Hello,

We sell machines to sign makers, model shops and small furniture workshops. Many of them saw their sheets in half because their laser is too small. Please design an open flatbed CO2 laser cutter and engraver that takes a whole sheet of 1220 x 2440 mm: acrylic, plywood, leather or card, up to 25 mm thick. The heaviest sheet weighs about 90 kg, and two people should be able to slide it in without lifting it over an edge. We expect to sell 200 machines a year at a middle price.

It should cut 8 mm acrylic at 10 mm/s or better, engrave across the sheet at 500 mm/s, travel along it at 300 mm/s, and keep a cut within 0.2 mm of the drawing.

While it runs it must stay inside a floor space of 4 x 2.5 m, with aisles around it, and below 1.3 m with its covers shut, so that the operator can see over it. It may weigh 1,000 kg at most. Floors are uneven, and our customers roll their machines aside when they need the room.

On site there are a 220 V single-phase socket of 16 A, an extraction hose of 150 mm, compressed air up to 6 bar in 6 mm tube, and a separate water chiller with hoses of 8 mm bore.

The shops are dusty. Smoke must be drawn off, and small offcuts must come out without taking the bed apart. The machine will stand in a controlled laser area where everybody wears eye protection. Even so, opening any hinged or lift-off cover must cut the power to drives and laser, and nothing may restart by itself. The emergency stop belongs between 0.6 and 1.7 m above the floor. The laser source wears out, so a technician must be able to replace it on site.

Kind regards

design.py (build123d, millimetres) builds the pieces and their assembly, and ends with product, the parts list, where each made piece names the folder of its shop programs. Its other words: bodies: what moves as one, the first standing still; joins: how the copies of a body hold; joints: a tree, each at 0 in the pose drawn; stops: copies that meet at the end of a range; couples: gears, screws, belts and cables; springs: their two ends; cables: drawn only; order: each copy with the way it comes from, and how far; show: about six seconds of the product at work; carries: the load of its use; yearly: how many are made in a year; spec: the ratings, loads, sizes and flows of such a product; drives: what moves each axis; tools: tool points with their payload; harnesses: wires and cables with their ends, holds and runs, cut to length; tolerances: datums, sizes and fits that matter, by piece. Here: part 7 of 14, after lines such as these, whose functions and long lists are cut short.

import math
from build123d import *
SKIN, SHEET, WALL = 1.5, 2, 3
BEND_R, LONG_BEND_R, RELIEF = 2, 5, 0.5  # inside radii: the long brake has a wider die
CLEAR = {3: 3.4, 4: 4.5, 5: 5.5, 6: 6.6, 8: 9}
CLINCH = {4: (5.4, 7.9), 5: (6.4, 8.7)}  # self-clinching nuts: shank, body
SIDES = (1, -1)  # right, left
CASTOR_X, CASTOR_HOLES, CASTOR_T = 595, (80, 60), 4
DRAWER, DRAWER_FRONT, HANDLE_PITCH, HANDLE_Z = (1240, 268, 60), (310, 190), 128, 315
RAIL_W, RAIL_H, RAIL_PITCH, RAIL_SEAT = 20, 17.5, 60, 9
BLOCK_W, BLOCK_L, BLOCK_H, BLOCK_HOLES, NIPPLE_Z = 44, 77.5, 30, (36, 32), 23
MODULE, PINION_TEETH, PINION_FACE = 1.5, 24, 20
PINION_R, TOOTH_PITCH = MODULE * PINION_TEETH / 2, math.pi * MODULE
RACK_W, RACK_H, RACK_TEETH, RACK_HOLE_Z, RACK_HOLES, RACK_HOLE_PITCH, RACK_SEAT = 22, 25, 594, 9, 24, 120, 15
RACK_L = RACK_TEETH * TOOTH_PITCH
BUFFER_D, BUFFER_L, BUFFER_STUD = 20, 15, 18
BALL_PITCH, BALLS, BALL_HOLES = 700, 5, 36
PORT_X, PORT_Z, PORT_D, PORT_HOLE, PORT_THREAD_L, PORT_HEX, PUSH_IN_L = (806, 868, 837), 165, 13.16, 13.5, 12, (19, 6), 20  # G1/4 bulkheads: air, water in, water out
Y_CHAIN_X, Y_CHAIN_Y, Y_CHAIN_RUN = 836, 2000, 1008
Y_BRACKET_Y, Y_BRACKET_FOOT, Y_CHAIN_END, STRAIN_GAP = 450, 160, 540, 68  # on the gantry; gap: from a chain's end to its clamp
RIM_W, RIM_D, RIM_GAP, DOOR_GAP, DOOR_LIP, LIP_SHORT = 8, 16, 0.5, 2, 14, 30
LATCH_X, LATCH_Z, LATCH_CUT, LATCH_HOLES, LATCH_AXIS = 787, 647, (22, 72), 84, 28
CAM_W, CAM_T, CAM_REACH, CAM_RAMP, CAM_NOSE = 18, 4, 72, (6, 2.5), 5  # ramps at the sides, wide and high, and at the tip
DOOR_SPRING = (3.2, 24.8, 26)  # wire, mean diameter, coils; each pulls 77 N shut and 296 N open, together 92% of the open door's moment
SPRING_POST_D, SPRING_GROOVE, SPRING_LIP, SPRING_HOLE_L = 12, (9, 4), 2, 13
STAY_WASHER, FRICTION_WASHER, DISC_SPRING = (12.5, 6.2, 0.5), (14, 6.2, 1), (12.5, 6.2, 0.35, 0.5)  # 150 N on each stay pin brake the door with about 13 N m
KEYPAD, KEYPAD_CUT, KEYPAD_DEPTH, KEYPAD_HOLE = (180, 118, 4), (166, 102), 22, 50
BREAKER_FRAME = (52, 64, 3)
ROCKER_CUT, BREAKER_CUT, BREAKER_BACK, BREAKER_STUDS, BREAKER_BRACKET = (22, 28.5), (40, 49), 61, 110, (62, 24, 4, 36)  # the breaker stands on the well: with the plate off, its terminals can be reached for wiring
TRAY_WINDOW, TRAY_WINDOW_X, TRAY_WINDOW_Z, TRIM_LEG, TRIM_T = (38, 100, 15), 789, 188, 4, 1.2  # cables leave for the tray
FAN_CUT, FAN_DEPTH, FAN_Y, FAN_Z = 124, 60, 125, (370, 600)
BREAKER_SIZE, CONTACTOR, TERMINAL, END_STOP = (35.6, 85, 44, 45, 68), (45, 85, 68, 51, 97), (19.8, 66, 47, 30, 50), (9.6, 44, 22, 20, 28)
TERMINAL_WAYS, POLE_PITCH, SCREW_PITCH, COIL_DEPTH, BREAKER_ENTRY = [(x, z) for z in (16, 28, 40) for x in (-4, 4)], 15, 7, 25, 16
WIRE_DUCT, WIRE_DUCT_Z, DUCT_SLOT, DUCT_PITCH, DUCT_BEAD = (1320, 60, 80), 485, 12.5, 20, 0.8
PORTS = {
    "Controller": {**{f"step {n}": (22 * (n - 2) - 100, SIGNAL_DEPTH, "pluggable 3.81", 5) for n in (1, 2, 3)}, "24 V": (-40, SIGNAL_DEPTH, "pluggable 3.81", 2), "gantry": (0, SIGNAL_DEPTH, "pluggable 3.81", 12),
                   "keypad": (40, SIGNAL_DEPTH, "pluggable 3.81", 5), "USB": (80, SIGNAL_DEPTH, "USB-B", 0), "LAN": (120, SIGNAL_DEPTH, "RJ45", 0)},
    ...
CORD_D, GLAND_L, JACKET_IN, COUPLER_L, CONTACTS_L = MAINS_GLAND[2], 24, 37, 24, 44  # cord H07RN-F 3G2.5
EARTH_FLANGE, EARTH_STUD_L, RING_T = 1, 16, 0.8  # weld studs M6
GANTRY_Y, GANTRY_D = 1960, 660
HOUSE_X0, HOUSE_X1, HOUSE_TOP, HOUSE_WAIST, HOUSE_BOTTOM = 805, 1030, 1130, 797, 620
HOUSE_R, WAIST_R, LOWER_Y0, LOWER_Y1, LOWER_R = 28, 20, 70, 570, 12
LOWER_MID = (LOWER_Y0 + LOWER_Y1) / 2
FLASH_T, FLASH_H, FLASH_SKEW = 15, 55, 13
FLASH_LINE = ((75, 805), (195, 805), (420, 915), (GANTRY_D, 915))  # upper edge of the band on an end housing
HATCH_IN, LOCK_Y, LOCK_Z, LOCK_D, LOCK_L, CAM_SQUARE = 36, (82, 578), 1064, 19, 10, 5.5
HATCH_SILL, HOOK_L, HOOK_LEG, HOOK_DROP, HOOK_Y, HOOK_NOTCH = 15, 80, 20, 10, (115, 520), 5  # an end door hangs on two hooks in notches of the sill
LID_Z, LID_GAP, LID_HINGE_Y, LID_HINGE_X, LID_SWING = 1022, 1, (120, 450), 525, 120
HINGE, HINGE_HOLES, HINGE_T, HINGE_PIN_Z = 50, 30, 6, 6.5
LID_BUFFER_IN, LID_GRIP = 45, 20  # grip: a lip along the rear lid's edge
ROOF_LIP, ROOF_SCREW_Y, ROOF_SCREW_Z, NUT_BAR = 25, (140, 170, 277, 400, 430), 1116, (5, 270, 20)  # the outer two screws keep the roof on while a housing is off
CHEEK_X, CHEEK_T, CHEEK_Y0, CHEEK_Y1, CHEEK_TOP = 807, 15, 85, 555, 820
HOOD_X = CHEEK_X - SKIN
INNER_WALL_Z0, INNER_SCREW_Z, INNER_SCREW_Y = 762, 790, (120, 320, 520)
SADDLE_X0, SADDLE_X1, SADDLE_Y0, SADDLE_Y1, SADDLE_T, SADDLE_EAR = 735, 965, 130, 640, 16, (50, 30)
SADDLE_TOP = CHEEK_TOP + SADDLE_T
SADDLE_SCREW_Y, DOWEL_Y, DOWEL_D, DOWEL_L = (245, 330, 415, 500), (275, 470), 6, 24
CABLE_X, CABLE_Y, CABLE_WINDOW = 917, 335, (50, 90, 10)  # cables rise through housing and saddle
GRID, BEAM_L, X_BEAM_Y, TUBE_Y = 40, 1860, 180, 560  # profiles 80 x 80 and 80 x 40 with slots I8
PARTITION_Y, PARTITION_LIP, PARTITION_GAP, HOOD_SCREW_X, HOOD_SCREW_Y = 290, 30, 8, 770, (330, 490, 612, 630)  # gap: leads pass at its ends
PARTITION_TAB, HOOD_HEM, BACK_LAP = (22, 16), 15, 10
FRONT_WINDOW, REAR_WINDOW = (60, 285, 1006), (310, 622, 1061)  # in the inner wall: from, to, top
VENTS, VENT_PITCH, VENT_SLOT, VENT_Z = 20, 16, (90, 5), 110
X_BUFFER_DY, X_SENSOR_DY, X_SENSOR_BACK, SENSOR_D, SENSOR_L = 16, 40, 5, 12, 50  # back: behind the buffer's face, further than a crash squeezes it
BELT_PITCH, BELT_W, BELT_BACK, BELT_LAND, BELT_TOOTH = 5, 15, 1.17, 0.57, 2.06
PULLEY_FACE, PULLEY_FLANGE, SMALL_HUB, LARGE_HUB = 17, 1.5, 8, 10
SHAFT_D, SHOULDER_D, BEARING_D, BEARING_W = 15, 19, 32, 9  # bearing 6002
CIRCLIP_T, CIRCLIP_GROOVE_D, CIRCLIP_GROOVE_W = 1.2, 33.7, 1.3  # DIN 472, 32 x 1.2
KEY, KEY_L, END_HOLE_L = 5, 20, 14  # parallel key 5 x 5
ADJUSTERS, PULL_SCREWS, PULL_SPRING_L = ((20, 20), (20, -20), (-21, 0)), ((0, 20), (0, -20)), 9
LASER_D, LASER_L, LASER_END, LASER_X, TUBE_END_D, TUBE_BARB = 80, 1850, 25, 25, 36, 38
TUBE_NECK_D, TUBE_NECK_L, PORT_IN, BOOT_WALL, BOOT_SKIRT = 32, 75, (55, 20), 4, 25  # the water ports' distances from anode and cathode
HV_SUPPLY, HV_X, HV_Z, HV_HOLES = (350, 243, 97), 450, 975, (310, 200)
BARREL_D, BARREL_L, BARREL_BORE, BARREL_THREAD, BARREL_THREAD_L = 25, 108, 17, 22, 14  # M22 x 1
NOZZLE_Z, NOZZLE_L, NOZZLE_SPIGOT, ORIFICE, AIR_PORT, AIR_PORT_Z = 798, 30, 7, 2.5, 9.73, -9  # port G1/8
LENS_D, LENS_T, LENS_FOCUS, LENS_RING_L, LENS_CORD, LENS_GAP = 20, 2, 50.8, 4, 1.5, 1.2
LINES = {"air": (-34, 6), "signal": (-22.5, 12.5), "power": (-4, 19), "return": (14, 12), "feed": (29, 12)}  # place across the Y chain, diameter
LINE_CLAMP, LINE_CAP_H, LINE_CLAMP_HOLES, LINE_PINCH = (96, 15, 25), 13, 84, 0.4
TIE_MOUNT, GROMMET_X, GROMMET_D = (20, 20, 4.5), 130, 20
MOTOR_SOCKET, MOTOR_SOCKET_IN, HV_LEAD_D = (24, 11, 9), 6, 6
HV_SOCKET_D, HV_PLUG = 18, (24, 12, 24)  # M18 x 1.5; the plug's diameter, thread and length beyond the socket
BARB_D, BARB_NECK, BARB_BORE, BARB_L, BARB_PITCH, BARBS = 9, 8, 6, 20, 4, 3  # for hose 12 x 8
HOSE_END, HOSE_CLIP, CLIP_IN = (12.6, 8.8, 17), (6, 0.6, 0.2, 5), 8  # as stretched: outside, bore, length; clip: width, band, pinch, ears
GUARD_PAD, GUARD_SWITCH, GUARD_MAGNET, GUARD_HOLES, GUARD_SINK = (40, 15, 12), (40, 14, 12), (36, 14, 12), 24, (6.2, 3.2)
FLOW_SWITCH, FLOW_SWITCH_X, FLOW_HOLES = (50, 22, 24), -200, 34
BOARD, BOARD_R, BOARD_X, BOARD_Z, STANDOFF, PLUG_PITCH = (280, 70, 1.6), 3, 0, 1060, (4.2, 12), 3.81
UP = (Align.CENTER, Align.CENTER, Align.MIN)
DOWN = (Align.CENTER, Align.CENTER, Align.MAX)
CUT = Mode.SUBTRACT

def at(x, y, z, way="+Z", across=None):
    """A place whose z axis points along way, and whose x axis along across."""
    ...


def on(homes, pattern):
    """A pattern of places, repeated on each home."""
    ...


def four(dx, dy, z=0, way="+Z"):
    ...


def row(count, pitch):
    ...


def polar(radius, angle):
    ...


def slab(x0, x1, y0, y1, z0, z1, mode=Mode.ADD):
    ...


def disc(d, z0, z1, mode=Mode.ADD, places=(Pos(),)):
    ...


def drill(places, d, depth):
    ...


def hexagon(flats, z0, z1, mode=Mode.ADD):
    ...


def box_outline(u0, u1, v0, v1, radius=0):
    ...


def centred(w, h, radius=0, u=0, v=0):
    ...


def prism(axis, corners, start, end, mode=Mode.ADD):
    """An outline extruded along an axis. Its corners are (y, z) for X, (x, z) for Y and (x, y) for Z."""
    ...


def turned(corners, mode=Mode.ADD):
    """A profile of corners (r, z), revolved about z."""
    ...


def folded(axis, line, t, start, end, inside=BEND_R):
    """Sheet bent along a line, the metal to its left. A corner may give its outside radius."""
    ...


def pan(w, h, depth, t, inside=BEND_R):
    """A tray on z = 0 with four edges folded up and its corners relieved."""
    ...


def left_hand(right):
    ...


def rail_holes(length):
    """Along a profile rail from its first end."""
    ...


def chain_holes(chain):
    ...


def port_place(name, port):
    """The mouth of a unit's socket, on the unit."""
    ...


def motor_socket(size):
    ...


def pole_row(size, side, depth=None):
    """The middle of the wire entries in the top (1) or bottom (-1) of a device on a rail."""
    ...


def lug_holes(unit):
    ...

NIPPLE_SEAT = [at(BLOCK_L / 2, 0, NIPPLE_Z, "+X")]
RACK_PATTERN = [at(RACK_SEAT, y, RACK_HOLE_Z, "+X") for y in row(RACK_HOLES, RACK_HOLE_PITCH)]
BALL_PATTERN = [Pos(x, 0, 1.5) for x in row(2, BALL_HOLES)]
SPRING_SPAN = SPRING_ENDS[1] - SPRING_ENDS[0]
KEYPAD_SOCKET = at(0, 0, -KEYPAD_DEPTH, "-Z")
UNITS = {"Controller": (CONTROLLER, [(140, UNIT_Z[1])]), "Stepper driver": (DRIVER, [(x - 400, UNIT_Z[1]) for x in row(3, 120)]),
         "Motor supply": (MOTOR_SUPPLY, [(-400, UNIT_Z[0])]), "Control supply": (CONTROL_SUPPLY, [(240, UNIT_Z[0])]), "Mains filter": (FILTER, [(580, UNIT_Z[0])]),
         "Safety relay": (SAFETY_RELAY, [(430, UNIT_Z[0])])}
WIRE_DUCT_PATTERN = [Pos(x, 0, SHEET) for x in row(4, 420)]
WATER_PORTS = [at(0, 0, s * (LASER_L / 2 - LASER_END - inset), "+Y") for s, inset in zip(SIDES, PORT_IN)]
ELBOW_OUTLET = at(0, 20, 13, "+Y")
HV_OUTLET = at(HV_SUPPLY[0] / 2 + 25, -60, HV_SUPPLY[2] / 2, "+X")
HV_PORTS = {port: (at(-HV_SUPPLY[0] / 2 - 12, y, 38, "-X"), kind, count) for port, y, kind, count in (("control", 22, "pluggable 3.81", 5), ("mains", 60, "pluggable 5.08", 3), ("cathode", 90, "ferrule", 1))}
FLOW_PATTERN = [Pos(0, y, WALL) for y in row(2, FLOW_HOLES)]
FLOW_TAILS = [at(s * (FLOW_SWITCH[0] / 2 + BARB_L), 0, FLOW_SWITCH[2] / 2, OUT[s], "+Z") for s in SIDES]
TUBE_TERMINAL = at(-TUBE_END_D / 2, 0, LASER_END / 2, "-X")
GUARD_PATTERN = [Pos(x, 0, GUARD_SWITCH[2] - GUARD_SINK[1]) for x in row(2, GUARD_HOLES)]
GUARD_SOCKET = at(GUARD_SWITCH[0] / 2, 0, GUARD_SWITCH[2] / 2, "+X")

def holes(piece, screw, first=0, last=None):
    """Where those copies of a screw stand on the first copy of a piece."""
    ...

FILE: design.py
# ================================================================ Hood and end housings
def make_inner_wall():
    front, rear, top, sill = SKIN + 0.3, GANTRY_D - SKIN - 0.3, HOUSE_TOP - SKIN - 0.3, HOUSE_WAIST + SKIN + 0.3
    under, over, r = CHEEK_TOP - 1, SADDLE_TOP + 1, HOUSE_R - SKIN
    (y0, y1, low), (y2, y3, high) = FRONT_WINDOW, REAR_WINDOW
    with BuildPart() as wall:
        prism("X", [(LOWER_Y0 + 5, INNER_WALL_Z0), (LOWER_Y1 - 5, INNER_WALL_Z0), (LOWER_Y1 - 5, sill), (rear, sill, WAIST_R), (rear, top, r), (front, top, r), (front, sill, WAIST_R), (LOWER_Y0 + 5, sill)], -SKIN / 2, SKIN / 2)
        prism("X", [(y0, under, 3), (SADDLE_Y1 + 1, under), (SADDLE_Y1 + 1, over), (y3, over), (y3, high, 20), (y2, high, 20),
                    (y2, over), (y1, over), (y1, low, 10), (y0, low, 10)], -SKIN, SKIN, CUT)  # beams, laser path, tube, cables
        drill(holes("Inner wall", "Inner wall screw") + holes("Inner wall", "Roof washer"), CLEAR[5], 3 * SKIN)
        drill(holes("Inner wall", "Lid buffer"), CLEAR[6], SKIN)
        drill(holes("Inner wall", "Wall nut"), CLINCH[5][0], SKIN)
    return wall.part

def make_hood_partition():
    """It carries the laser supply, so its free edges are folded, and a tab at each end ties its top to the roof's screws."""
    high, floor, end, tab_z = HOUSE_TOP - SKIN - SADDLE_TOP, TUBE_Y - GRID - 1 - PARTITION_Y, HOOD_X - PARTITION_GAP, ROOF_SCREW_Z - SADDLE_TOP
    bend, (long, wide) = BEND_R + SKIN, PARTITION_TAB
    with BuildPart() as partition:
        folded("X", [(PARTITION_LIP, high), (0, high), (0, 0), (floor - bend - 1, 0)], SKIN, -end, end)
        folded("X", [(floor, -HOOD_HEM), (floor, SKIN), (floor - HOOD_HEM, SKIN)], SKIN, 5 - SADDLE_X0, SADDLE_X0 - 5)
        for s in SIDES:
            folded("Z", [(s * (HOOD_X - SKIN), -long), (s * (HOOD_X - SKIN), SKIN), (s * (end - long), SKIN)][::s], SKIN, tab_z - wide / 2, tab_z + wide / 2)
        drill(holes("Hood partition", "Hood washer") + holes("Hood partition", "Laser supply screw") + holes("Hood partition", "Roof washer"), CLEAR[5], SKIN)
        drill(holes("Hood partition", "Grommet"), GROMMET_D, SKIN)
        drill(holes("Hood partition", "Flow switch nut"), CLEAR[4], SKIN)
        disc(STANDOFF[0], 0, SKIN, CUT, holes("Hood partition", "Board standoff"))
    return partition.part


def make_hood_back():
    high = LID_Z + BACK_LAP - SADDLE_TOP
    with BuildPart() as back:
        folded("X", [(TUBE_Y + GRID + 1 - GANTRY_D, 0), (-SKIN, 0), (-SKIN, high), (-SKIN - HOOD_HEM, high)], SKIN, 2 - HOOD_X, HOOD_X - 2)
        drill(holes("Hood back", "Hood washer"), CLEAR[5], SKIN)
        with BuildSketch(Plane.XZ):  # vents behind the laser supply
            with Locations(*[(HV_X + x, VENT_Z) for x in row(VENTS, VENT_PITCH)]):
                SlotOverall(*VENT_SLOT, rotation=90)
        extrude(amount=2 * SKIN, mode=CUT)
    return back.part


def make_hood_roof():
    with BuildPart() as roof:
        pan(2 * HOOD_X, LID_HINGE_Y[1] - LID_HINGE_Y[0] - 2 * LID_GAP, ROOF_LIP, SKIN)
        drill(holes("Hood roof", "Roof washer"), CLEAR[5], 2 * SKIN)
        drill(holes("Hood roof", "Roof hinge nut"), CLINCH[5][0], SKIN)
    return roof.part


def lid(reach, grip=0):
    """From its hinge line on y = 0 outward and down."""
    with BuildPart() as flap:
        folded("X", [(reach + grip, LID_Z - HOUSE_TOP)] * (grip > 0) + [(reach, LID_Z - HOUSE_TOP), (reach, 0, HOUSE_R), (LID_GAP, 0), (LID_GAP, -10)], SKIN, 2 - HOUSE_X0, HOUSE_X0 - 2)
        drill(holes("Front lid", "Lid hinge nut", 0, 4), CLINCH[5][0], SKIN)
    return flap.part


def make_front_lid():
    return lid(LID_HINGE_Y[0])


def make_rear_lid():
    return lid(GANTRY_D - LID_HINGE_Y[1], LID_GRIP)


def make_upper_housing():
    half = (HOUSE_X1 - HOUSE_X0) / 2
    with BuildPart() as housing:
        folded("X", [(LOWER_Y1, HOUSE_WAIST), (GANTRY_D, HOUSE_WAIST, WAIST_R), (GANTRY_D, HOUSE_TOP, HOUSE_R), (0, HOUSE_TOP, HOUSE_R), (0, HOUSE_WAIST, WAIST_R), (LOWER_Y0, HOUSE_WAIST)], SKIN, -half, half)
    return housing.part


def lower_housing(notched):
    half, long, high = (HOUSE_X1 - HOUSE_X0) / 2, (LOWER_Y1 - LOWER_Y0) / 2, HOUSE_WAIST + SKIN - HOUSE_BOTTOM
    with BuildPart() as housing:
        folded("X", [(-long, high), (-long, 0, LOWER_R), (long, 0, LOWER_R), (long, high)], SKIN, -half, half)
        drill(holes("Lower housing", "Housing screw"), CLEAR[5], SKIN + WALL)
        if notched:  # it slides on past the chain's bracket and lines
            lines, bracket = (x - HOUSE_X0 - half for x in (CABLE_X + 18, Y_CHAIN_X + LINE_CLAMP[0] / 2 + WALL))
            front, step, rear = (y - LOWER_MID for y in (CABLE_Y - LINE_CLAMP[0] / 2, CABLE_Y + LINE_CLAMP[0] / 2, Y_BRACKET_Y + 2 * WALL))
            prism("Z", [(-2 * half, front), (lines, front, 15), (lines, step, 15), (bracket, step, 3), (bracket, rear, 3), (-2 * half, rear)], 0, SKIN, CUT)
    return housing.part


def make_lower_housing():
    return lower_housing(notched=True)


def make_left_lower_housing():
    return lower_housing(notched=False)


def hatch_outline(side, below):
    """The end door's shape: side in from the housing's edge, below above the band."""
    (_, low), (knee, _), (shoulder, high), _ = FLASH_LINE
    skew, radius = below * FLASH_SKEW / FLASH_H, max(HOUSE_R - side, 10)
    return [(side, low + below, 12), (knee - skew, low + below), (shoulder - skew, high + below), (GANTRY_D - side, high + below, 3), (GANTRY_D - side, HOUSE_TOP - side, radius), (side, HOUSE_TOP - side, radius)]


def make_outer_wall():
    t, waist = SKIN, HOUSE_WAIST + SKIN
    with BuildPart() as wall:
        prism("X", [(LOWER_Y0 + t, HOUSE_BOTTOM + t, LOWER_R - t), (LOWER_Y1 - t, HOUSE_BOTTOM + t, LOWER_R - t), (LOWER_Y1 - t, waist), (GANTRY_D - t, waist, WAIST_R - t),
                    (GANTRY_D - t, HOUSE_TOP - t, HOUSE_R - t), (t, HOUSE_TOP - t, HOUSE_R - t), (t, waist, WAIST_R - t), (LOWER_Y0 + t, waist)], -t / 2, t / 2)
        prism("X", hatch_outline(HATCH_IN, HATCH_SILL + HOOK_NOTCH), -t, t, CUT)
        for y, (_, z) in zip(HOOK_Y, FLASH_LINE[1:]):
            half = [(HOOK_L / 2 + 0.3, 0), (HOOK_L / 2 + 0.3, 2), (HOOK_L / 2 + 0.3 + HOOK_NOTCH, 2 + HOOK_NOTCH)]  # its mouth is flared, and leads the hook in
            prism("X", [(y + s * u, z + HATCH_SILL + v) for s in SIDES for u, v in half[::s]], -t, t, CUT)
        drill(holes("Outer wall", "Housing band screw"), CLEAR[4], t)
    return wall.part


def make_housing_nut_bar():
    with BuildPart() as bar:
        Box(*NUT_BAR, align=DOWN)
        drill(holes("Housing nut bar", "Roof washer"), 5, 10)
    return bar.part


def make_end_door():
    with BuildPart() as door:
        prism("X", hatch_outline(4, 0), -SKIN / 2, SKIN / 2)
        drill(holes("End door", "Lock barrel"), LOCK_D + 0.2, SKIN)
    return door.part


def make_door_hook():
    """Its slanted leg rides down the sill of the outer wall's opening and draws the door in."""
    with BuildPart() as hook:
        folded("Y", [(-HOOK_DROP, -HOOK_DROP), (0, 0), (0, HOOK_LEG)], SKIN, -HOOK_L / 2, HOOK_L / 2)
    return hook.part


def make_right_housing_band():
    lower = [(y + FLASH_SKEW * (0 < k < 3), z - FLASH_H) for k, (y, z) in enumerate(FLASH_LINE)]
    with BuildPart() as band:
        prism("X", lower + list(FLASH_LINE[::-1]), 0, FLASH_T)
        drill(holes("Right housing band", "Housing band screw"), 4, SKIN + 11)
    return band.part


def make_left_housing_band():
    return left_hand(make_right_housing_band())


# ================================================================ Bought: fasteners
SOCKET = {3: 2.5, 4: 3, 5: 4, 6: 5, 8: 6}
CAP_HEAD = {3: 5.5, 4: 7, 5: 8.5, 6: 10, 8: 13}
HEX_HEAD = {5: (8, 3.5), 6: (10, 4), 8: (13, 5.3)}  # across flats, high
BUTTON_HEAD = {3: (5.7, 1.65, 2), 4: (7.6, 2.2, 2.5), 5: (9.5, 2.75, 3), 6: (10.5, 3.3, 4), 8: (14, 4.4, 5)}


def make_screw(size):
    """By its standard and size, such as "ISO4762 M5x20"; the face that bears lies on z = 0."""
    standard, (d, length) = size.split()[0], map(int, size.split(" M")[1].split("x"))
    shank = [(0, -length), (0.38 * d, -length), (d / 2, 0.12 * d - length)]
    with BuildPart() as screw:
        if standard == "ISO4762":
            r = CAP_HEAD[d] / 2
            turned(shank + [(d / 2, 0), (r, 0), (r, 0.9 * d), (r - 0.08 * d, d), (0, d)])
            hexagon(SOCKET[d], 0.45 * d, d, CUT)
        elif standard == "ISO7380":
            head, high, key = BUTTON_HEAD[d]
            turned(shank + [(d / 2, 0), (head / 2, 0), (head / 2, 0.15 * high), (0.41 * head, 0.7 * high, 0.6 * d), (0.62 * key, high), (0, high)])
            hexagon(key, 0.4 * high, high, CUT)
        elif standard == "ISO10642":
            turned(shank + [(d / 2, -0.62 * d), (1.12 * d, 0), (0, 0)])
            hexagon(0.6 * d, -0.44 * d, 0, CUT)
        elif standard == "ISO4017":
            turned(shank + [(d / 2, 0), (0, 0)])
            hexagon(HEX_HEAD[d][0], 0, HEX_HEAD[d][1])
        else:
            turned(shank + [(d / 2, 0), (0, 0)])
            hexagon(d / 2, -1.95, 0, CUT)
    return screw.part


def make_nut(thread, flats, high):
    with BuildPart() as nut:
        hexagon(flats, 0, high)
        disc(thread, 0, high, CUT)
    return nut.part


def make_sleeve(outside, bore, z0, z1):
    with BuildPart() as sleeve:
        disc(outside, z0, z1)
        if bore:
            disc(bore, z0, z1, CUT)
    return sleeve.part


def make_clinch_nut(d):
    with BuildPart() as nut:
        disc(CLINCH[d][0], -0.9, 0)
        disc(CLINCH[d][1], 0, 2)
        disc(d, -0.9, 2, CUT)
    return nut.part


def make_slot_nut():
    with BuildPart() as nut:
        prism("X", [(-6.9, 0), (-6.9, -4), (-4.9, -6), (4.9, -6), (6.9, -4), (6.9, 0)], -11, 11)
        drill([Pos()], 8, 6)
    return nut.part


def make_washer(size):
    return make_sleeve(*size[:2], 0, size[2])


def make_disc_spring():
    outside, bore, t, high = DISC_SPRING
    with BuildPart() as spring:
        turned([(outside / 2, 0), (outside / 2, t), (bore / 2, high), (bore / 2, high - t)])
    return spring.part


def make_dowel():
    with BuildPart() as pin:
        disc(DOWEL_D, 0, DOWEL_L)
        chamfer(pin.edges().filter_by(GeomType.CIRCLE), 0.6)
    return pin.part


def make_circlip():
    """DIN 472, sprung into its groove."""
    eyes = [polar(14, -90 + 24 * s) for s in SIDES]
    with BuildPart() as clip:
        with BuildSketch():
            Circle(CIRCLIP_GROOVE_D / 2)
            with Locations((0, -0.6)):
                Circle(CIRCLIP_GROOVE_D / 2 - 2.6, mode=CUT)
            with Locations(*eyes):
                Circle(2.5)
                Circle(1.25, mode=CUT)
            Rectangle(6.6, CIRCLIP_GROOVE_D, align=(Align.CENTER, Align.MAX), mode=CUT)
        extrude(amount=CIRCLIP_T)
    return clip.part


def make_shaft_key():
    with BuildPart() as key:
        prism("Z", centred(KEY_L, KEY, KEY / 2), 0, KEY)
    return key.part


def make_shoulder_screw(d, length, thread, thread_l, head, head_h):
    """The shoulder seats on z = 0."""
    with BuildPart() as screw:
        turned([(0, -thread_l), (thread / 2, -thread_l), (thread / 2, 0), (d / 2 - 0.015, 0), (d / 2 - 0.015, length), (head / 2, length), (head / 2, length + head_h), (0, length + head_h)])
        hexagon(d / 2, length + head_h / 2, length + head_h, CUT)
    return screw.part


def make_mirror_spring():
    wire, coil_d, turns = 0.9, 5.6, 6
    with BuildPart() as spring:
        with BuildLine():
            coil = Helix(PULL_SPRING_L / turns, PULL_SPRING_L, coil_d / 2)
        with BuildSketch(Plane(coil @ 0, z_dir=coil % 0)):
            RegularPolygon(wire / 2, 8)  # round wire
        sweep(is_frenet=True)
        Box(2 * coil_d, 2 * coil_d, PULL_SPRING_L, align=UP, mode=Mode.INTERSECT)  # ground ends
    return spring.part


def make_thumb_screw(d, length, head, head_h):
    """Its tip lies on z = 0."""
    with BuildPart() as screw:
        turned([(0, 0), (d / 2 - 0.4, 0), (d / 2, 0.4), (d / 2, length), (head / 2, length, 0.6), (head / 2, length + head_h, 0.6), (0, length + head_h)])
    return screw.part


# ================================================================ Bought: guides and drives
def rail_section(play):
    w, waist, h = RAIL_W / 2 + play, 7.3 + play, RAIL_H
    half = [(w, -play), (w, 0.45 * h), (waist, 0.58 * h), (waist, 0.68 * h), (w, 0.8 * h), (w, 0.95 * h + play), (w - 0.05 * h, h + play)]
    return half + [(-u, v) for u, v in half[::-1]]


def make_rail(length):
    with BuildPart() as rail:
        prism("X", rail_section(0), 0, length)  # rail 20
        with Locations(*[(x, 0, RAIL_H) for x in rail_holes(length)]):
            CounterBoreHole(3, 4.75, RAIL_H - RAIL_SEAT, RAIL_H)
    return rail.part


def make_block():
    with BuildPart() as block:
        slab(-25.25, 25.25, -BLOCK_W / 2, BLOCK_W / 2, 4.6, BLOCK_H)  # square block 20
        slab(-BLOCK_L / 2, BLOCK_L / 2, 0.7 - BLOCK_W / 2, BLOCK_W / 2 - 0.7, 4.6, BLOCK_H - 1.3)  # end caps and wipers
        prism("X", rail_section(0.05), -BLOCK_L, BLOCK_L, CUT)
        drill(four(*BLOCK_HOLES, BLOCK_H), 5, 6)
        drill(NIPPLE_SEAT, 6, 8)
        disc(3, RAIL_H, NIPPLE_Z, CUT, [Pos(BLOCK_L / 2 - 8, 0, 0)])  # grease way to the rail
    return block.part


def make_door_spring():
    """Hooked on a groove at the origin, and on another along z."""
    wire, coil_d, turns = DOOR_SPRING
    r, span = coil_d / 2, SPRING_SPAN.length
    eye = r - (wire + SPRING_GROOVE[0]) / 2
    pitch = (span - 2 * (eye + r)) / turns
    with BuildPart() as spring:
        with BuildLine():
            for k in range(turns):
                Helix(pitch, pitch, r, center=(0, 0, eye + r + k * pitch))
        with BuildSketch(Plane.XZ):
            with Locations((r, eye + r)):
                RegularPolygon(wire / 2, 8)  # round wire
        sweep(is_frenet=True)
        for z, s in ((eye, 1), (span - eye, -1)):
            root = z + s * r
            with Locations((r, 0, root)):
                Sphere(0.55 * wire, rotation=(30, 30, 0))  # the wire's bend out of the last coil
            with BuildLine(Plane.XZ):
                Line((r, root), (r, z))
                ThreePointArc((r, z), (0, z - s * r), (-r, z))
            with BuildSketch(Plane((r, 0, root))):
                Circle(wire / 2)
            sweep()
    return spring.part


def make_grease_nipple():
    with BuildPart() as nipple:
        turned([(0, -5.5), (3, -5.5), (3, 3), (2.3, 4.5), (2.3, 6), (3.25, 8, 1.5), (2, 10.5), (0, 10.5)])
        hexagon(7, 0, 3)
        disc(2, -5.5, 9, CUT)
    return nipple.part


def make_rack():
    lean = math.tan(math.radians(20))
    mouth, floor = TOOTH_PITCH / 4 + MODULE * lean, TOOTH_PITCH / 4 - 1.25 * MODULE * lean
    tooth = [(floor, RACK_H - 2.25 * MODULE), (mouth, RACK_H), (TOOTH_PITCH - mouth, RACK_H), (TOOTH_PITCH - floor, RACK_H - 2.25 * MODULE)]
    top = [(k * TOOTH_PITCH + y - RACK_L / 2, z) for k in range(RACK_TEETH) for y, z in tooth]
    with BuildPart() as rack:
        prism("X", [(-RACK_L / 2, tooth[0][1]), (-RACK_L / 2, 0), (RACK_L / 2, 0), (RACK_L / 2, tooth[0][1])] + top[::-1], 0, RACK_W)
        with Locations(*on(RACK_PATTERN, [Pos(0, 0, RACK_W - RACK_SEAT)])):
            CounterBoreHole(3.5, 5.5, RACK_W - RACK_SEAT, RACK_W)
    return rack.part


def make_motor(size):
    side, long, square, hole, flange, spigot, spigot_h, shaft, _ = size
    notch = side - square + 1.75 * hole
    with BuildPart() as motor:
        prism("Z", centred(side, side, 4), -long, 0)
        with Locations(*four(side, side, -flange)):
            Box(notch, notch, long, align=DOWN, mode=CUT)
        disc(spigot, 0, spigot_h)
        disc(shaft + 0.1, -long + 10, spigot_h, CUT)
        drill(four(square, square), hole, flange)
        with Locations(motor_socket(size)):
            Box(*MOTOR_SOCKET, align=DOWN)
            Box(21, 9, 7, align=DOWN, mode=CUT)  # JST VH, 5 poles: two phases and the screen
    return motor.part


def make_motor_shaft(size):
    d, long = size[7:]
    with BuildPart() as shaft:
        disc(d, 10.1 - size[1], long)
        if d > 10:
            prism("X", centred(KEY, KEY_L, KEY / 2, 0, long - 13), 0, d / 2 + 2)
        else:
            slab(-d, d, d / 2 - 0.5, d, 3, long, CUT)
    return shaft.part


def make_pulley(teeth, bore, hub_d, hub_l, screw=True):
    """HTD 5M, flanged; the hub's end lies on z = 0."""
    r, end = teeth * BELT_PITCH / (2 * math.pi) - BELT_LAND, hub_l + PULLEY_FACE + 2 * PULLEY_FLANGE
    groove = [(r, -1.75), (r - 2.16, -1.1), (r - 2.16, 1.1), (r, 1.75)]
    with BuildPart() as pulley:
        prism("Z", [polar(radius, 360 * k / teeth + math.degrees(u / radius)) for k in range(teeth) for radius, u in groove], hub_l + PULLEY_FLANGE, end - PULLEY_FLANGE)
        disc(round(2 * r + 5), 0, PULLEY_FLANGE, places=[Pos(0, 0, hub_l), Pos(0, 0, end - PULLEY_FLANGE)])
        disc(SHOULDER_D, 0, 1)
        disc(hub_d, 1, hub_l)
        disc(bore, 0, end, CUT)
        if bore > 12:
            slab(0, bore / 2 + 2.3, -KEY / 2, KEY / 2, 0, end, CUT)
        if screw:
            disc(4, 0, hub_d, CUT, [at(0, 0, hub_l / 2, "+Y")])
    return pulley.part


def make_belt(teeth_1, teeth_2, centres):
    """HTD 5M round a pulley on the origin and one on x = centres."""
    r1, r2 = (n * BELT_PITCH / (2 * math.pi) for n in (teeth_1, teeth_2))
    a = math.asin((r1 - r2) / centres)
    wrap, run = r1 * (math.pi / 2 + a), centres * math.cos(a)
    half = wrap + run + r2 * (math.pi / 2 - a)
    count = round(half / BELT_PITCH)

    def point(s, h):
        if s < wrap:
            return polar(r1 + h, 180 - math.degrees(s / r1))
        if s < wrap + run:
            return (r1 + h) * math.sin(a) + (s - wrap) * math.cos(a), (r1 + h) * math.cos(a) - (s - wrap) * math.sin(a)
        x, y = polar(r2 + h, math.degrees((half - s) / r2))
        return centres + x, y

    tooth = [(-1.5, -BELT_LAND), (-0.8, -BELT_LAND - BELT_TOOTH), (0.8, -BELT_LAND - BELT_TOOTH), (1.5, -BELT_LAND)]
    inside = [point(k * half / count + u, h + 0.02) for k in range(count + 1) for u, h in tooth][2:-2]
    top_1, top_2 = point(wrap, BELT_BACK), point(wrap + run, BELT_BACK)
    with BuildPart() as belt:
        with BuildLine(Plane.XY.offset(-BELT_W / 2)) as back:
            Line(top_1, top_2)
            ThreePointArc(top_2, point(half, BELT_BACK), (top_2[0], -top_2[1]))
            Line((top_2[0], -top_2[1]), (top_1[0], -top_1[1]))
            ThreePointArc((top_1[0], -top_1[1]), point(0, BELT_BACK), top_1)
        teeth = Wire.make_polygon([(x, s * y, -BELT_W / 2) for s in SIDES for x, y in inside[::s]])
        extrude(Face(back.wire(), [teeth]), amount=BELT_W, dir=(0, 0, 1))
    return belt.part


def make_chain_run(chain, length, angle):
    """One run of an energy chain on z = 0: the end bracket behind the origin, straight links along +x, then so much of the bend."""
    clear_h, clear_w, high, wide, radius, pitch, bracket = chain
    centre, step = Pos(length, 0, high / 2 + radius), 180 / round(math.pi * radius / pitch)
    pins = [Pos(x, 0, high / 2) for x in range(length, -1, -pitch)]
    bend = [centre * Rot(0, -k * step / 2, 0) * Pos(0, 0, -radius) for k in range(1, round(2 * angle / step) + 1)]
    with BuildPart() as carrier:
        with BuildSketch(Plane.YZ.offset(length)) as section:
            with Locations((0, high / 2)):
                Rectangle(wide, high)
                Rectangle(clear_w, clear_h, mode=CUT)
        revolve(section.sketch, Axis(centre.position, (0, -1, 0)), angle)
        extrude(section.sketch, amount=-length - bracket)
        with Locations(*on(pins[:-1], [Pos(-pitch / 2, 0, 0)]), *bend[::2]):
            Box(0.5 * pitch, clear_w, 1.5 * high, mode=CUT)  # windows between the cross bars
        with Locations(*on(pins + bend[1::2], [at(0, wide / 2, 0, "+Y"), at(0, -wide / 2, 0, "-Y")])):
            Cylinder(0.22 * high, 1.6, mode=CUT)
            Box(1, 1.2 * high, 1.6, mode=CUT)  # seams between the links
        slab(-bracket, 0, -clear_w / 2, clear_w / 2, high / 2, high, CUT)  # the bracket is open above its screws
        drill(chain_holes(chain), CLEAR[4 if high < 30 else 5], high)
    return carrier.part


def make_buffer(d=BUFFER_D, length=BUFFER_L):
    with BuildPart() as buffer:
        disc(d, 0, length)
        disc(6, -BUFFER_STUD, 0)
    return buffer.part


def make_sensor():
    with BuildPart() as sensor:
        disc(SENSOR_D - 1.5, 0, SENSOR_L)
        disc(SENSOR_D, 4, 42)
    return sensor.part


# ================================================================ Bought: fittings
def make_levelling_foot():
    with BuildPart() as foot:
        turned([(0, 0), (40, 0), (40, 5), (14, 24), (8, 26), (8, 160), (0, 160)])
        hexagon(24, 26, 35)
    return foot.part


CASTOR_AXLE = at(-38, 0, -78, "+Y")


def make_castor_fork():
    with BuildPart() as fork:
        prism("Y", [(30, -13), (-30, -13), (-53, -91, 11), (-24, -91, 11)], -21 - CASTOR_T, 21 + CASTOR_T)
        slab(-60, 40, -21, 21, -100, -13 - CASTOR_T, CUT)
        disc(68, -13, -CASTOR_T)
        prism("Z", centred(100, 85, 8), -CASTOR_T, 0)
        drill(four(*CASTOR_HOLES), CLEAR[8], CASTOR_T)
        disc(12, -28, 28, places=[CASTOR_AXLE])
    return fork.part


def make_castor_wheel():
    with BuildPart() as wheel:
        disc(100, -19, 19, places=[CASTOR_AXLE])
        fillet(wheel.edges().filter_by(GeomType.CIRCLE), 4)
        disc(32, -20.9, 20.9, places=[CASTOR_AXLE])
        disc(12.1, -21, 21, CUT, [CASTOR_AXLE])
    return wheel.part


def make_ball_unit():
    with BuildPart() as unit:
        with BuildSketch():
            Ellipse(BALL_HOLES / 2 + 6, 14)
        extrude(amount=1.5)
        turned([(0, 0), (11.5, 0), (11.5, 11, 4), (0, 11)])
        with Locations((0, 0, 8.5)):
            Sphere(7.5)
        drill(BALL_PATTERN, CLEAR[4], 1.5)
    return unit.part


def make_drawer_handle():
    half = HANDLE_PITCH / 2 + 5
    with BuildPart() as handle:
        folded("Y", [(half, 0), (half, 35, 15), (-half, 35, 15), (-half, 0)], 10, -5, 5)
        disc(5, 0, 10, CUT, [Pos(x, 0, 0) for x in row(2, HANDLE_PITCH)])
    return handle.part


def make_hinge_leaf(side):
    """Half a friction hinge, its pin along x: side -1 is the fixed leaf with the pin, 1 the moving one."""
    pin, barrel = [at(0, 0, HINGE_PIN_Z, "+X")], 2 * HINGE_PIN_Z
    with BuildPart() as leaf:
        prism("Z", box_outline(-HINGE / 2, HINGE / 2, *sorted((side, side * HINGE / 2)), 2), 0, HINGE_T)
        disc(barrel, -HINGE / 2, HINGE / 2, places=pin)
        if side < 0:
            disc(barrel + 0.6, -12, 12, CUT, pin)
            disc(6, -12, 12, places=pin)
        else:
            disc(barrel + 0.6, -HINGE / 2, -11.95, CUT, pin)
            disc(barrel + 0.6, 11.95, HINGE / 2, CUT, pin)
            disc(6.04, -12, 12, CUT, pin)
        with Locations(*[(x, side * HINGE_HOLES / 2, HINGE_T) for x in row(2, HINGE_HOLES)]):
            CounterSinkHole(2.65, 5.6, HINGE_T, 90)
    return leaf.part


def make_latch_body():
    with BuildPart() as body:
        prism("Z", centred(28, 98, 14), 0, 6)
        chamfer(body.edges().group_by(Axis.Z)[-1], 1.5)
        prism("Z", centred(LATCH_CUT[0] - 0.4, LATCH_CUT[1] - 0.4, 2), 0.1 - RIM_D, 0)
        disc(13, 6, 8, places=[Pos(0, -24, 0)])  # release button with key
        disc(8.1, -RIM_D, 6, CUT, [Pos(0, LATCH_AXIS, 0)])
        disc(4, 0, 5.2, CUT, [Pos(0, y, 0) for y in row(2, LATCH_HOLES)])
    return body.part


def cam_seat(z, thick):
    """A spindle's square end with the thread for the cam's screw."""
    prism("Z", centred(CAM_SQUARE - 0.05, CAM_SQUARE - 0.05), z - thick + 0.2, z)
    disc(4, z - thick, z + 8, CUT)


def make_latch_lever():
    with BuildPart() as lever:
        prism("Z", box_outline(-9, 9, -42, 12, 8), 6.1, 9)
        disc(8, -RIM_D, 6.1)
        cam_seat(-RIM_D, CAM_T)
    return lever.part


def make_latch_cam():
    """Its ramps ride up behind the rim and draw the door onto its seal."""
    with BuildPart() as cam:
        prism("Z", box_outline(*row(2, CAM_W), -CAM_W / 2, CAM_REACH, 3), -CAM_T, 0)
        prism("Z", centred(CAM_SQUARE, CAM_SQUARE), -CAM_T, 0, CUT)
        for s in SIDES:
            prism("Y", [(s * (CAM_W / 2 - CAM_RAMP[0]), 0), (s * CAM_W / 2, 0), (s * CAM_W / 2, -CAM_RAMP[1])], CAM_W, CAM_REACH, CUT)
        prism("X", [(CAM_REACH - CAM_NOSE, 0), (CAM_REACH, 0), (CAM_REACH, -CAM_RAMP[1])], *row(2, CAM_W), CUT)
    return cam.part


def make_lock_barrel():
    with BuildPart() as barrel:
        turned([(4.05, 0.1 - LOCK_L), (LOCK_D / 2, 0.1 - LOCK_L), (LOCK_D / 2, 0), (14, 0), (12, 4), (4.05, 4)])
    return barrel.part


def make_lock_wing():
    with BuildPart() as wing:
        disc(8, -LOCK_L, 4.1)
        disc(20, 4.1, 8)
        prism("Z", centred(30, 7, 3), 8, 20)
        cam_seat(-LOCK_L, SHEET)
    return wing.part


def make_lock_cam():
    crank = LOCK_L - 2 * SKIN
    with BuildPart() as cam:
        prism("Y", [(-8, -SHEET), (18, -SHEET), (18, crank - SHEET), (40, crank - SHEET), (40, crank), (16, crank), (16, 0), (-8, 0)], -8, 8)
        prism("Z", centred(CAM_SQUARE, CAM_SQUARE), -SHEET, 0, CUT)
    return cam.part


def hose_tail():
    """It stands on z = 0, with its barbs at the free end."""
    ridges = [corner for k in range(BARBS, 0, -1) for z in [BARB_L - k * BARB_PITCH] for corner in ((BARB_NECK / 2, z), (BARB_D / 2, z), (BARB_D / 2, z + 1))]
    with BuildPart() as tail:
        turned([(BARB_BORE / 2, 0), (BARB_NECK / 2, 0), *ridges, (BARB_NECK / 2, BARB_L), (BARB_BORE / 2, BARB_L)])
    return tail.part


def make_hose_end():
    """The length of hose that is pushed over a tail, whose tip is the origin."""
    outside, bore, length = HOSE_END
    with BuildPart() as end:
        turned([(BARB_NECK / 2, 0), (LINES["feed"][1] / 2, 0), (outside / 2, 1 - BARB_PITCH), (outside / 2, -length), (bore / 2, -length), (bore / 2, 1 - BARB_PITCH)])
    return end.part


def make_hose_clip():
    wide, band, pinch, ear = HOSE_CLIP
    bore = HOSE_END[0] - pinch
    with BuildPart() as clip:
        disc(bore + 2 * band, -wide / 2, wide / 2)
        with Locations(*[Rot(0, 0, 25 * s) * Pos((bore + ear) / 2, 0, s * wide / 4) for s in SIDES]):
            Box(ear, band, wide / 2)
        disc(bore, -wide / 2, wide / 2, CUT)
    return clip.part


def make_air_bulkhead():
    with BuildPart() as union:
        hexagon(PORT_HEX[0], 0, PORT_HEX[1])
        disc(PORT_D, -PORT_THREAD_L, 0)
        for s in SIDES:  # body and release ring
            turned([(0, 0), *((r, s * (PUSH_IN_L - back)) for r, back in ((5.5, PUSH_IN_L), (5.5, 3.5), (4, 3.5), (4, 1.5), (5.5, 1.5), (5.5, 0), (3, 0), (3, 16), (0, 16)))])
        disc(4, -PUSH_IN_L, PUSH_IN_L, CUT)
    return union.part


def make_water_bulkhead():
    tail = hose_tail()
    with BuildPart() as fitting:
        hexagon(PORT_HEX[0], 0, PORT_HEX[1])
        disc(PORT_D, -PORT_THREAD_L, 0)
        disc(BARB_BORE, -PORT_THREAD_L, PORT_HEX[1], CUT)
        with Locations(Pos(0, 0, PORT_HEX[1]), at(0, 0, -PORT_THREAD_L, "-Z")):
            add(tail)
    return fitting.part


def make_air_elbow():
    with BuildPart() as elbow:
        disc(AIR_PORT, -5, 0)  # G1/8 male
        hexagon(13, 0, 5)
        disc(11, 5, 19)
        disc(12, -20, 0, places=[ELBOW_OUTLET])
        disc(4, -5, 15, CUT)
        disc(6, -20, 0, CUT, [ELBOW_OUTLET])  # push-in 6
    return elbow.part


# ================================================================ Bought: optics
def make_laser_tube():
    """Gas reservoir, water jacket and discharge bore, one inside the other, along z; the beam leaves toward -z."""
    r, neck, shell = LASER_D / 2, LASER_L / 2 - LASER_END, LASER_L / 2 - LASER_END - TUBE_NECK_L - 20
    jacket = TUBE_NECK_D / 2
    with BuildPart() as tube:
        turned([(6, -neck), (jacket, -neck), (jacket, -shell - 20), (r, -shell), (r, shell), (jacket, shell + 20), (jacket, neck), (6, neck)])
        turned([(jacket, -shell - 17), (r - 2.2, 1 - shell), (r - 2.2, shell - 1), (jacket, shell + 17)], CUT)
        turned(box_outline(8, 14, 8 - neck, neck - 8), CUT)
        disc(BARB_D, 14.5, TUBE_BARB, places=WATER_PORTS)
        disc(BARB_BORE, 10, TUBE_BARB, CUT, WATER_PORTS)
    return tube.part


def make_tube_end():
    with BuildPart() as end:  # electrode with one of the resonator's mirrors
        disc(TUBE_END_D, 0, LASER_END)
        drill([Pos(0, 0, LASER_END)], 14, 10)
    return end.part


def make_lens_seal():
    with BuildPart() as seal:
        Torus((BARREL_BORE + LENS_CORD) / 2, LENS_CORD / 2)
    return seal.part


def make_lens():
    with BuildPart() as lens:
        with BuildSketch(Plane.XZ):
            with BuildLine():
                Polyline((0, LENS_T + 0.5), (0, 0), (LENS_D / 2, 0), (LENS_D / 2, LENS_T), (8.4, LENS_T))
                TangentArc((0, LENS_T + 0.5), (8.4, LENS_T), tangent=(1, 0))
            make_face()
        revolve(axis=Axis.Z)
    return lens.part


# ================================================================ Bought: electrics
def snap_body(cut_out, deep):
    """The part of a unit that goes through a cut-out in SHEET, with a barb on two sides."""
    w, h = cut_out[0] / 2 - 0.1, cut_out[1] / 2 - 0.1
    slab(-w, w, -h, h, -deep, 0)
    for s in SIDES:
        prism("X", [(s * h, -SHEET), (s * (h + 0.6), -SHEET), (s * h, -SHEET - 5)], -w / 2, w / 2)


def socket_mouth(place, kind, count):
    """The recess for a plug, or the entries of screw terminals."""
    if kind == "ferrule":
        return drill([place * Pos(x, 0, 0) for x in row(count, SCREW_PITCH)], 4.5, 8)
    with Locations(place):
        Box(*{"pluggable 3.81": (3.81 * count + 1, 11.2, 6), "pluggable 5.08": (5.08 * count + 0.4, 15.2, 8), "RJ45": (12, 7, 13), "USB-B": (8.5, 7.8, 10)}[kind], align=DOWN, mode=CUT)


def make_keypad():
    with BuildPart() as keypad:
        prism("Z", centred(*KEYPAD[:2], 5), 0, KEYPAD[2])
        prism("Z", centred(92, 58, 0, -28, 18), KEYPAD[2] - 1, KEYPAD[2], CUT)
        snap_body(KEYPAD_CUT, KEYPAD_DEPTH)
        socket_mouth(KEYPAD_SOCKET, "pluggable 3.81", 5)
    return keypad.part


def make_keypad_display():
    with BuildPart() as display:
        prism("Z", centred(92, 58, 0, -28, 18), KEYPAD[2] - 1, KEYPAD[2])
    return display.part


def make_keypad_key():
    with BuildPart() as key:
        prism("Z", centred(16, 14, 3), 0, 1)
    return key.part


def make_stop_button():
    with BuildPart() as body:
        turned([(0, -13), (11, -13), (11, 0), (14.75, 0), (14.75, 8), (8.05, 8), (8.05, 0), (0, 0)])  # 22 device
    return body.part


def make_stop_button_head():
    with BuildPart() as head:
        turned([(0, 5), (8, 5), (8, 14), (13, 14), (13, 16), (20, 19), (20, 29, 4), (0, 29)])
    return head.part


def make_stop_contacts():
    with BuildPart() as contacts:
        disc(29, 0, 12)
        slab(-15, 15, -19, 19, 12, CONTACTS_L)
        disc(22, 0, 11, CUT)
        socket_mouth(Pos(0, 0, CONTACTS_L), "ferrule", 4)
    return contacts.part


def make_rocker_switch():
    with BuildPart() as switch:
        prism("Z", centred(27, 33, 1.5), 0, 2.5)
        snap_body(ROCKER_CUT, 20)
        with Locations(*[(x, 0, -20) for x in row(2, SCREW_PITCH)]):
            Box(0.8, 6.3, 8, align=DOWN)  # tabs
    return switch.part


def make_rocker():
    with BuildPart() as rocker:
        prism("X", [(-12, 2.5), (12, 2.5), (12, 8), (0, 4.5), (-12, 3.5)], -9, 9)
    return rocker.part


def make_rail_device(size, entries=()):
    """It snaps over a DIN rail 35 whose face lies on z = 0."""
    wide, high, shoulder, nose, deep = size
    with BuildPart() as device:
        slab(-wide / 2, wide / 2, -high / 2, high / 2, -5, shoulder)
        slab(-wide / 2, wide / 2, -nose / 2, nose / 2, shoulder, deep)
        half = [(17.55, 0), (17.55, -1.05), (17, -1.05), (18, -5)]
        prism("X", half + [(-u, v) for u, v in half[::-1]], -wide, wide, CUT)
        if entries:
            drill(entries, 5, 8)
            drill([Pos(place.position.X, 0.85 * place.position.Y, shoulder) for place in entries], 5, 3)  # clamp screws
    return device.part


def poles(size, count, depth=None):
    return on([pole_row(size, s, depth) for s in SIDES], [Pos(x, 0, 0) for x in row(count, POLE_PITCH)])


def make_contactor():
    return make_rail_device(CONTACTOR, poles(CONTACTOR, 3) + poles(CONTACTOR, 2, COIL_DEPTH))  # the coil above, the mirror contact below


def make_terminal():
    return make_rail_device(TERMINAL, [pole_row(TERMINAL, -1, z) * Pos(x, 0, 0) for x, z in TERMINAL_WAYS])


def make_wire_duct():
    long, half, deep = WIRE_DUCT[0], WIRE_DUCT[1] / 2, WIRE_DUCT[2]
    side = [(half, 0), (half, deep - 4), (half + DUCT_BEAD, deep - 4), (half, deep), (half - SHEET, deep), (half - SHEET, SHEET)]
    with BuildPart() as duct:
        prism("X", side + [(-u, v) for u, v in side[::-1]], -long / 2, long / 2)
        with BuildSketch(Plane.XZ):
            with Locations(*[(x, 8) for x in row(long // DUCT_PITCH - 1, DUCT_PITCH)]):
                Rectangle(DUCT_SLOT, deep, align=(Align.CENTER, Align.MIN))
        extrude(amount=2 * half, both=True, mode=CUT)
        drill(WIRE_DUCT_PATTERN, CLEAR[4], SHEET)
    return duct.part


def make_wire_duct_cover():
    long, half, deep = WIRE_DUCT[0], WIRE_DUCT[1] / 2 + DUCT_BEAD + 0.1, WIRE_DUCT[2]
    side = [(half, deep), (half, deep - 4.1), (half - 0.7, deep - 4.1), (half, deep - 8), (half + SKIN, deep - 8), (half + SKIN, deep + SKIN)]
    with BuildPart() as cover:
        prism("X", side + [(-u, v) for u, v in side[::-1]], -long / 2, long / 2)
    return cover.part


def make_tie_mount():
    with BuildPart() as mount:
        prism("Z", centred(*TIE_MOUNT[:2], 2), 0, SKIN)
        slab(-5, 5, -3, 3, SKIN, TIE_MOUNT[2])
        slab(-2.6, 2.6, -3, 3, SKIN, TIE_MOUNT[2] - 1.3, CUT)
    return mount.part


def make_earth_stud():
    with BuildPart() as pin:
        disc(14, 0, EARTH_FLANGE)
        disc(6, 0, EARTH_STUD_L)
    return pin.part

def make_edge_trim():
    wide, high, corner = TRAY_WINDOW
    grown = lambda by: centred(wide + 2 * by, high + 2 * by, corner + by)
    with BuildPart() as trim:
        prism("Z", grown(0), 0, SHEET)
        for z in (-TRIM_T, SHEET):
            prism("Z", grown(TRIM_LEG), z, z + TRIM_T)
        prism("Z", grown(-TRIM_T), -TRIM_T, SHEET + TRIM_T, CUT)
    return trim.part


def make_grommet():
    hole, bore, lip = GROMMET_D / 2, 6, GROMMET_D / 2 + 2.5
    with BuildPart() as grommet:
        turned([(bore, 2, 1), (lip, 2, 1), (lip, 0), (hole, 0), (hole, -SKIN), (hole + 1, -SKIN), (hole - 1, -SKIN - 4), (bore, -SKIN - 4, 1)])
    return grommet.part


def guard_case(size):
    prism("Z", centred(*size[:2], 1.5), 0, size[2])
    drill(GUARD_PATTERN, CLEAR[3], size[2])
    disc(GUARD_SINK[0], 0, GUARD_SINK[1], CUT, GUARD_PATTERN)


def make_guard_switch():
    with BuildPart() as switch:
        guard_case(GUARD_SWITCH)
        drill([GUARD_SOCKET], 7, 4)  # socket M8
    return switch.part


def make_guard_magnet():
    with BuildPart() as magnet:
        guard_case(GUARD_MAGNET)
    return magnet.part


def make_flow_switch():
    long, wide, high = FLOW_SWITCH
    tail = hose_tail()
    with BuildPart() as switch:
        Box(*FLOW_SWITCH, align=UP)
        prism("Z", centred(wide, FLOW_HOLES + 10, 4), 0, WALL)
        disc(BARB_BORE, -long / 2, long / 2, CUT, [at(0, 0, high / 2, "+X")])
        with Locations(*on(FLOW_TAILS, [Pos(0, 0, -BARB_L)])):
            add(tail)
        drill(FLOW_PATTERN, CLEAR[4], WALL)
        drill([Pos(0, 0, high)], 7, 5)  # socket M8
    return switch.part


def make_anode_cap():
    """The tube's maker pots it over the anode and its welded lead; its skirt closes on the glass."""
    r, top = TUBE_END_D / 2 + BOOT_WALL, LASER_END + BOOT_WALL
    with BuildPart() as cap:
        turned([(0, top), (r, top, BOOT_WALL), (r, -BOOT_SKIRT), (0, -BOOT_SKIRT)])
        disc(12, 0, 14, places=[TUBE_TERMINAL])
        disc(TUBE_END_D, 0, LASER_END, CUT)
        disc(TUBE_NECK_D, -BOOT_SKIRT, 0, CUT)
        disc(HV_LEAD_D + 0.2, -1, 14, CUT, [TUBE_TERMINAL])
    return cap.part


def make_hv_plug():
    d, grip, long = HV_PLUG
    with BuildPart() as plug:
        turned([(0, -grip), (d / 2, -grip), (d / 2, long / 2), (HV_LEAD_D, long), (0, long)])
        disc(HV_SOCKET_D, -grip, 0, CUT)
    return plug.part


def make_breaker_frame():
    with BuildPart() as frame:
        prism("Z", centred(*BREAKER_FRAME[:2], 3), 0, BREAKER_FRAME[2])
        snap_body(BREAKER_CUT, 10)
        prism("Z", centred(BREAKER_SIZE[0] + 1, BREAKER_SIZE[3] + 1), -10, BREAKER_FRAME[2], CUT)
    return frame.part


def make_breaker_toggle():
    with BuildPart() as toggle:
        prism("X", [(-18, 68), (-4, 68), (-10, 77), (-17, 77)], -16, 16)
    return toggle.part


def make_mains_plug():
    """CEE 7/7, moulded onto the cord."""
    with BuildPart() as plug:
        turned([(0, 0), (7, 0), (8, 20), (13, 24), (15, 42), (18.25, 44), (18.25, 62, 1), (0, 62)])
        disc(4.8, 62, 81, places=[Pos(x, 0) for x in row(2, 19)])
        with Locations(*[(0, y, 62) for y in row(2, 36.5)]):
            Box(5, 4.5, 32, mode=CUT)  # earth contacts
    return plug.part


def make_gland(size, shut=False):
    """A spare one is shut by its sealing plug."""
    d, flats, cable = size
    with BuildPart() as gland:
        turned([(0, -8), (d / 2, -8), (d / 2, 0), (flats / 2 - 0.5, 0), (flats / 2 - 0.5, GLAND_L, 5), (0, GLAND_L)])
        hexagon(flats, 0, 4)
        hexagon(flats, 9, 17)
        disc(cable, GLAND_L - 3 if shut else -8, GLAND_L, CUT)
    return gland.part


def make_data_socket(mouth):
    with BuildPart() as socket:
        turned([(0, -COUPLER_L), (11, -COUPLER_L), (11, 0), (13, 0), (12.5, 2.5), (0, 2.5)])  # 22 device
        with Locations((0, 0, 2.5), (0, 0, -COUPLER_L)):
            Box(*mouth, 22, mode=CUT)
    return socket.part


def make_filter_grille(deep):
    with BuildPart() as grille:
        prism("Z", centred(148, 148, 5), 0, 6)
        snap_body((FAN_CUT, FAN_CUT), deep)
        drill([Pos(0, 0, -1)], 112, deep)
        with Locations(*[(0, y, 0) for y in row(9, 12)]):
            Box(104, 6, 14, mode=CUT)
    return grille.part


def make_unit(name):
    """A cased unit with a screw lug at top and bottom and its sockets in the side toward the duct."""
    w, h, deep = size = UNITS[name][0]
    with BuildPart() as unit:
        Box(w, h + 24, SHEET, align=UP)
        Box(w, h, deep, align=UP)
        with Locations(*[(x, 0, deep) for x in row(int(w // 14), 12)]):
            Box(4, h - 40, 2, mode=CUT)  # vents
        drill(lug_holes(size), CLEAR[4], SHEET)
        for port, (_, _, kind, count) in PORTS[name].items():
            socket_mouth(port_place(name, port), kind, count)
    return unit.part


def make_laser_supply():
    w, h, deep = HV_SUPPLY
    with BuildPart() as supply:
        Box(w, h, deep, align=UP)
        disc(5, 0, 10, CUT, four(*HV_HOLES))
        drill([Pos(x, 0, deep) for x in row(2, 150)], 90, 2)  # fans
        disc(HV_SOCKET_D, -25, 0, places=[HV_OUTLET])
        slab(-w / 2 - 12, -w / 2, 10, 100, 28, 48)
        for place, kind, count in HV_PORTS.values():
            socket_mouth(place, kind, count)
    return supply.part
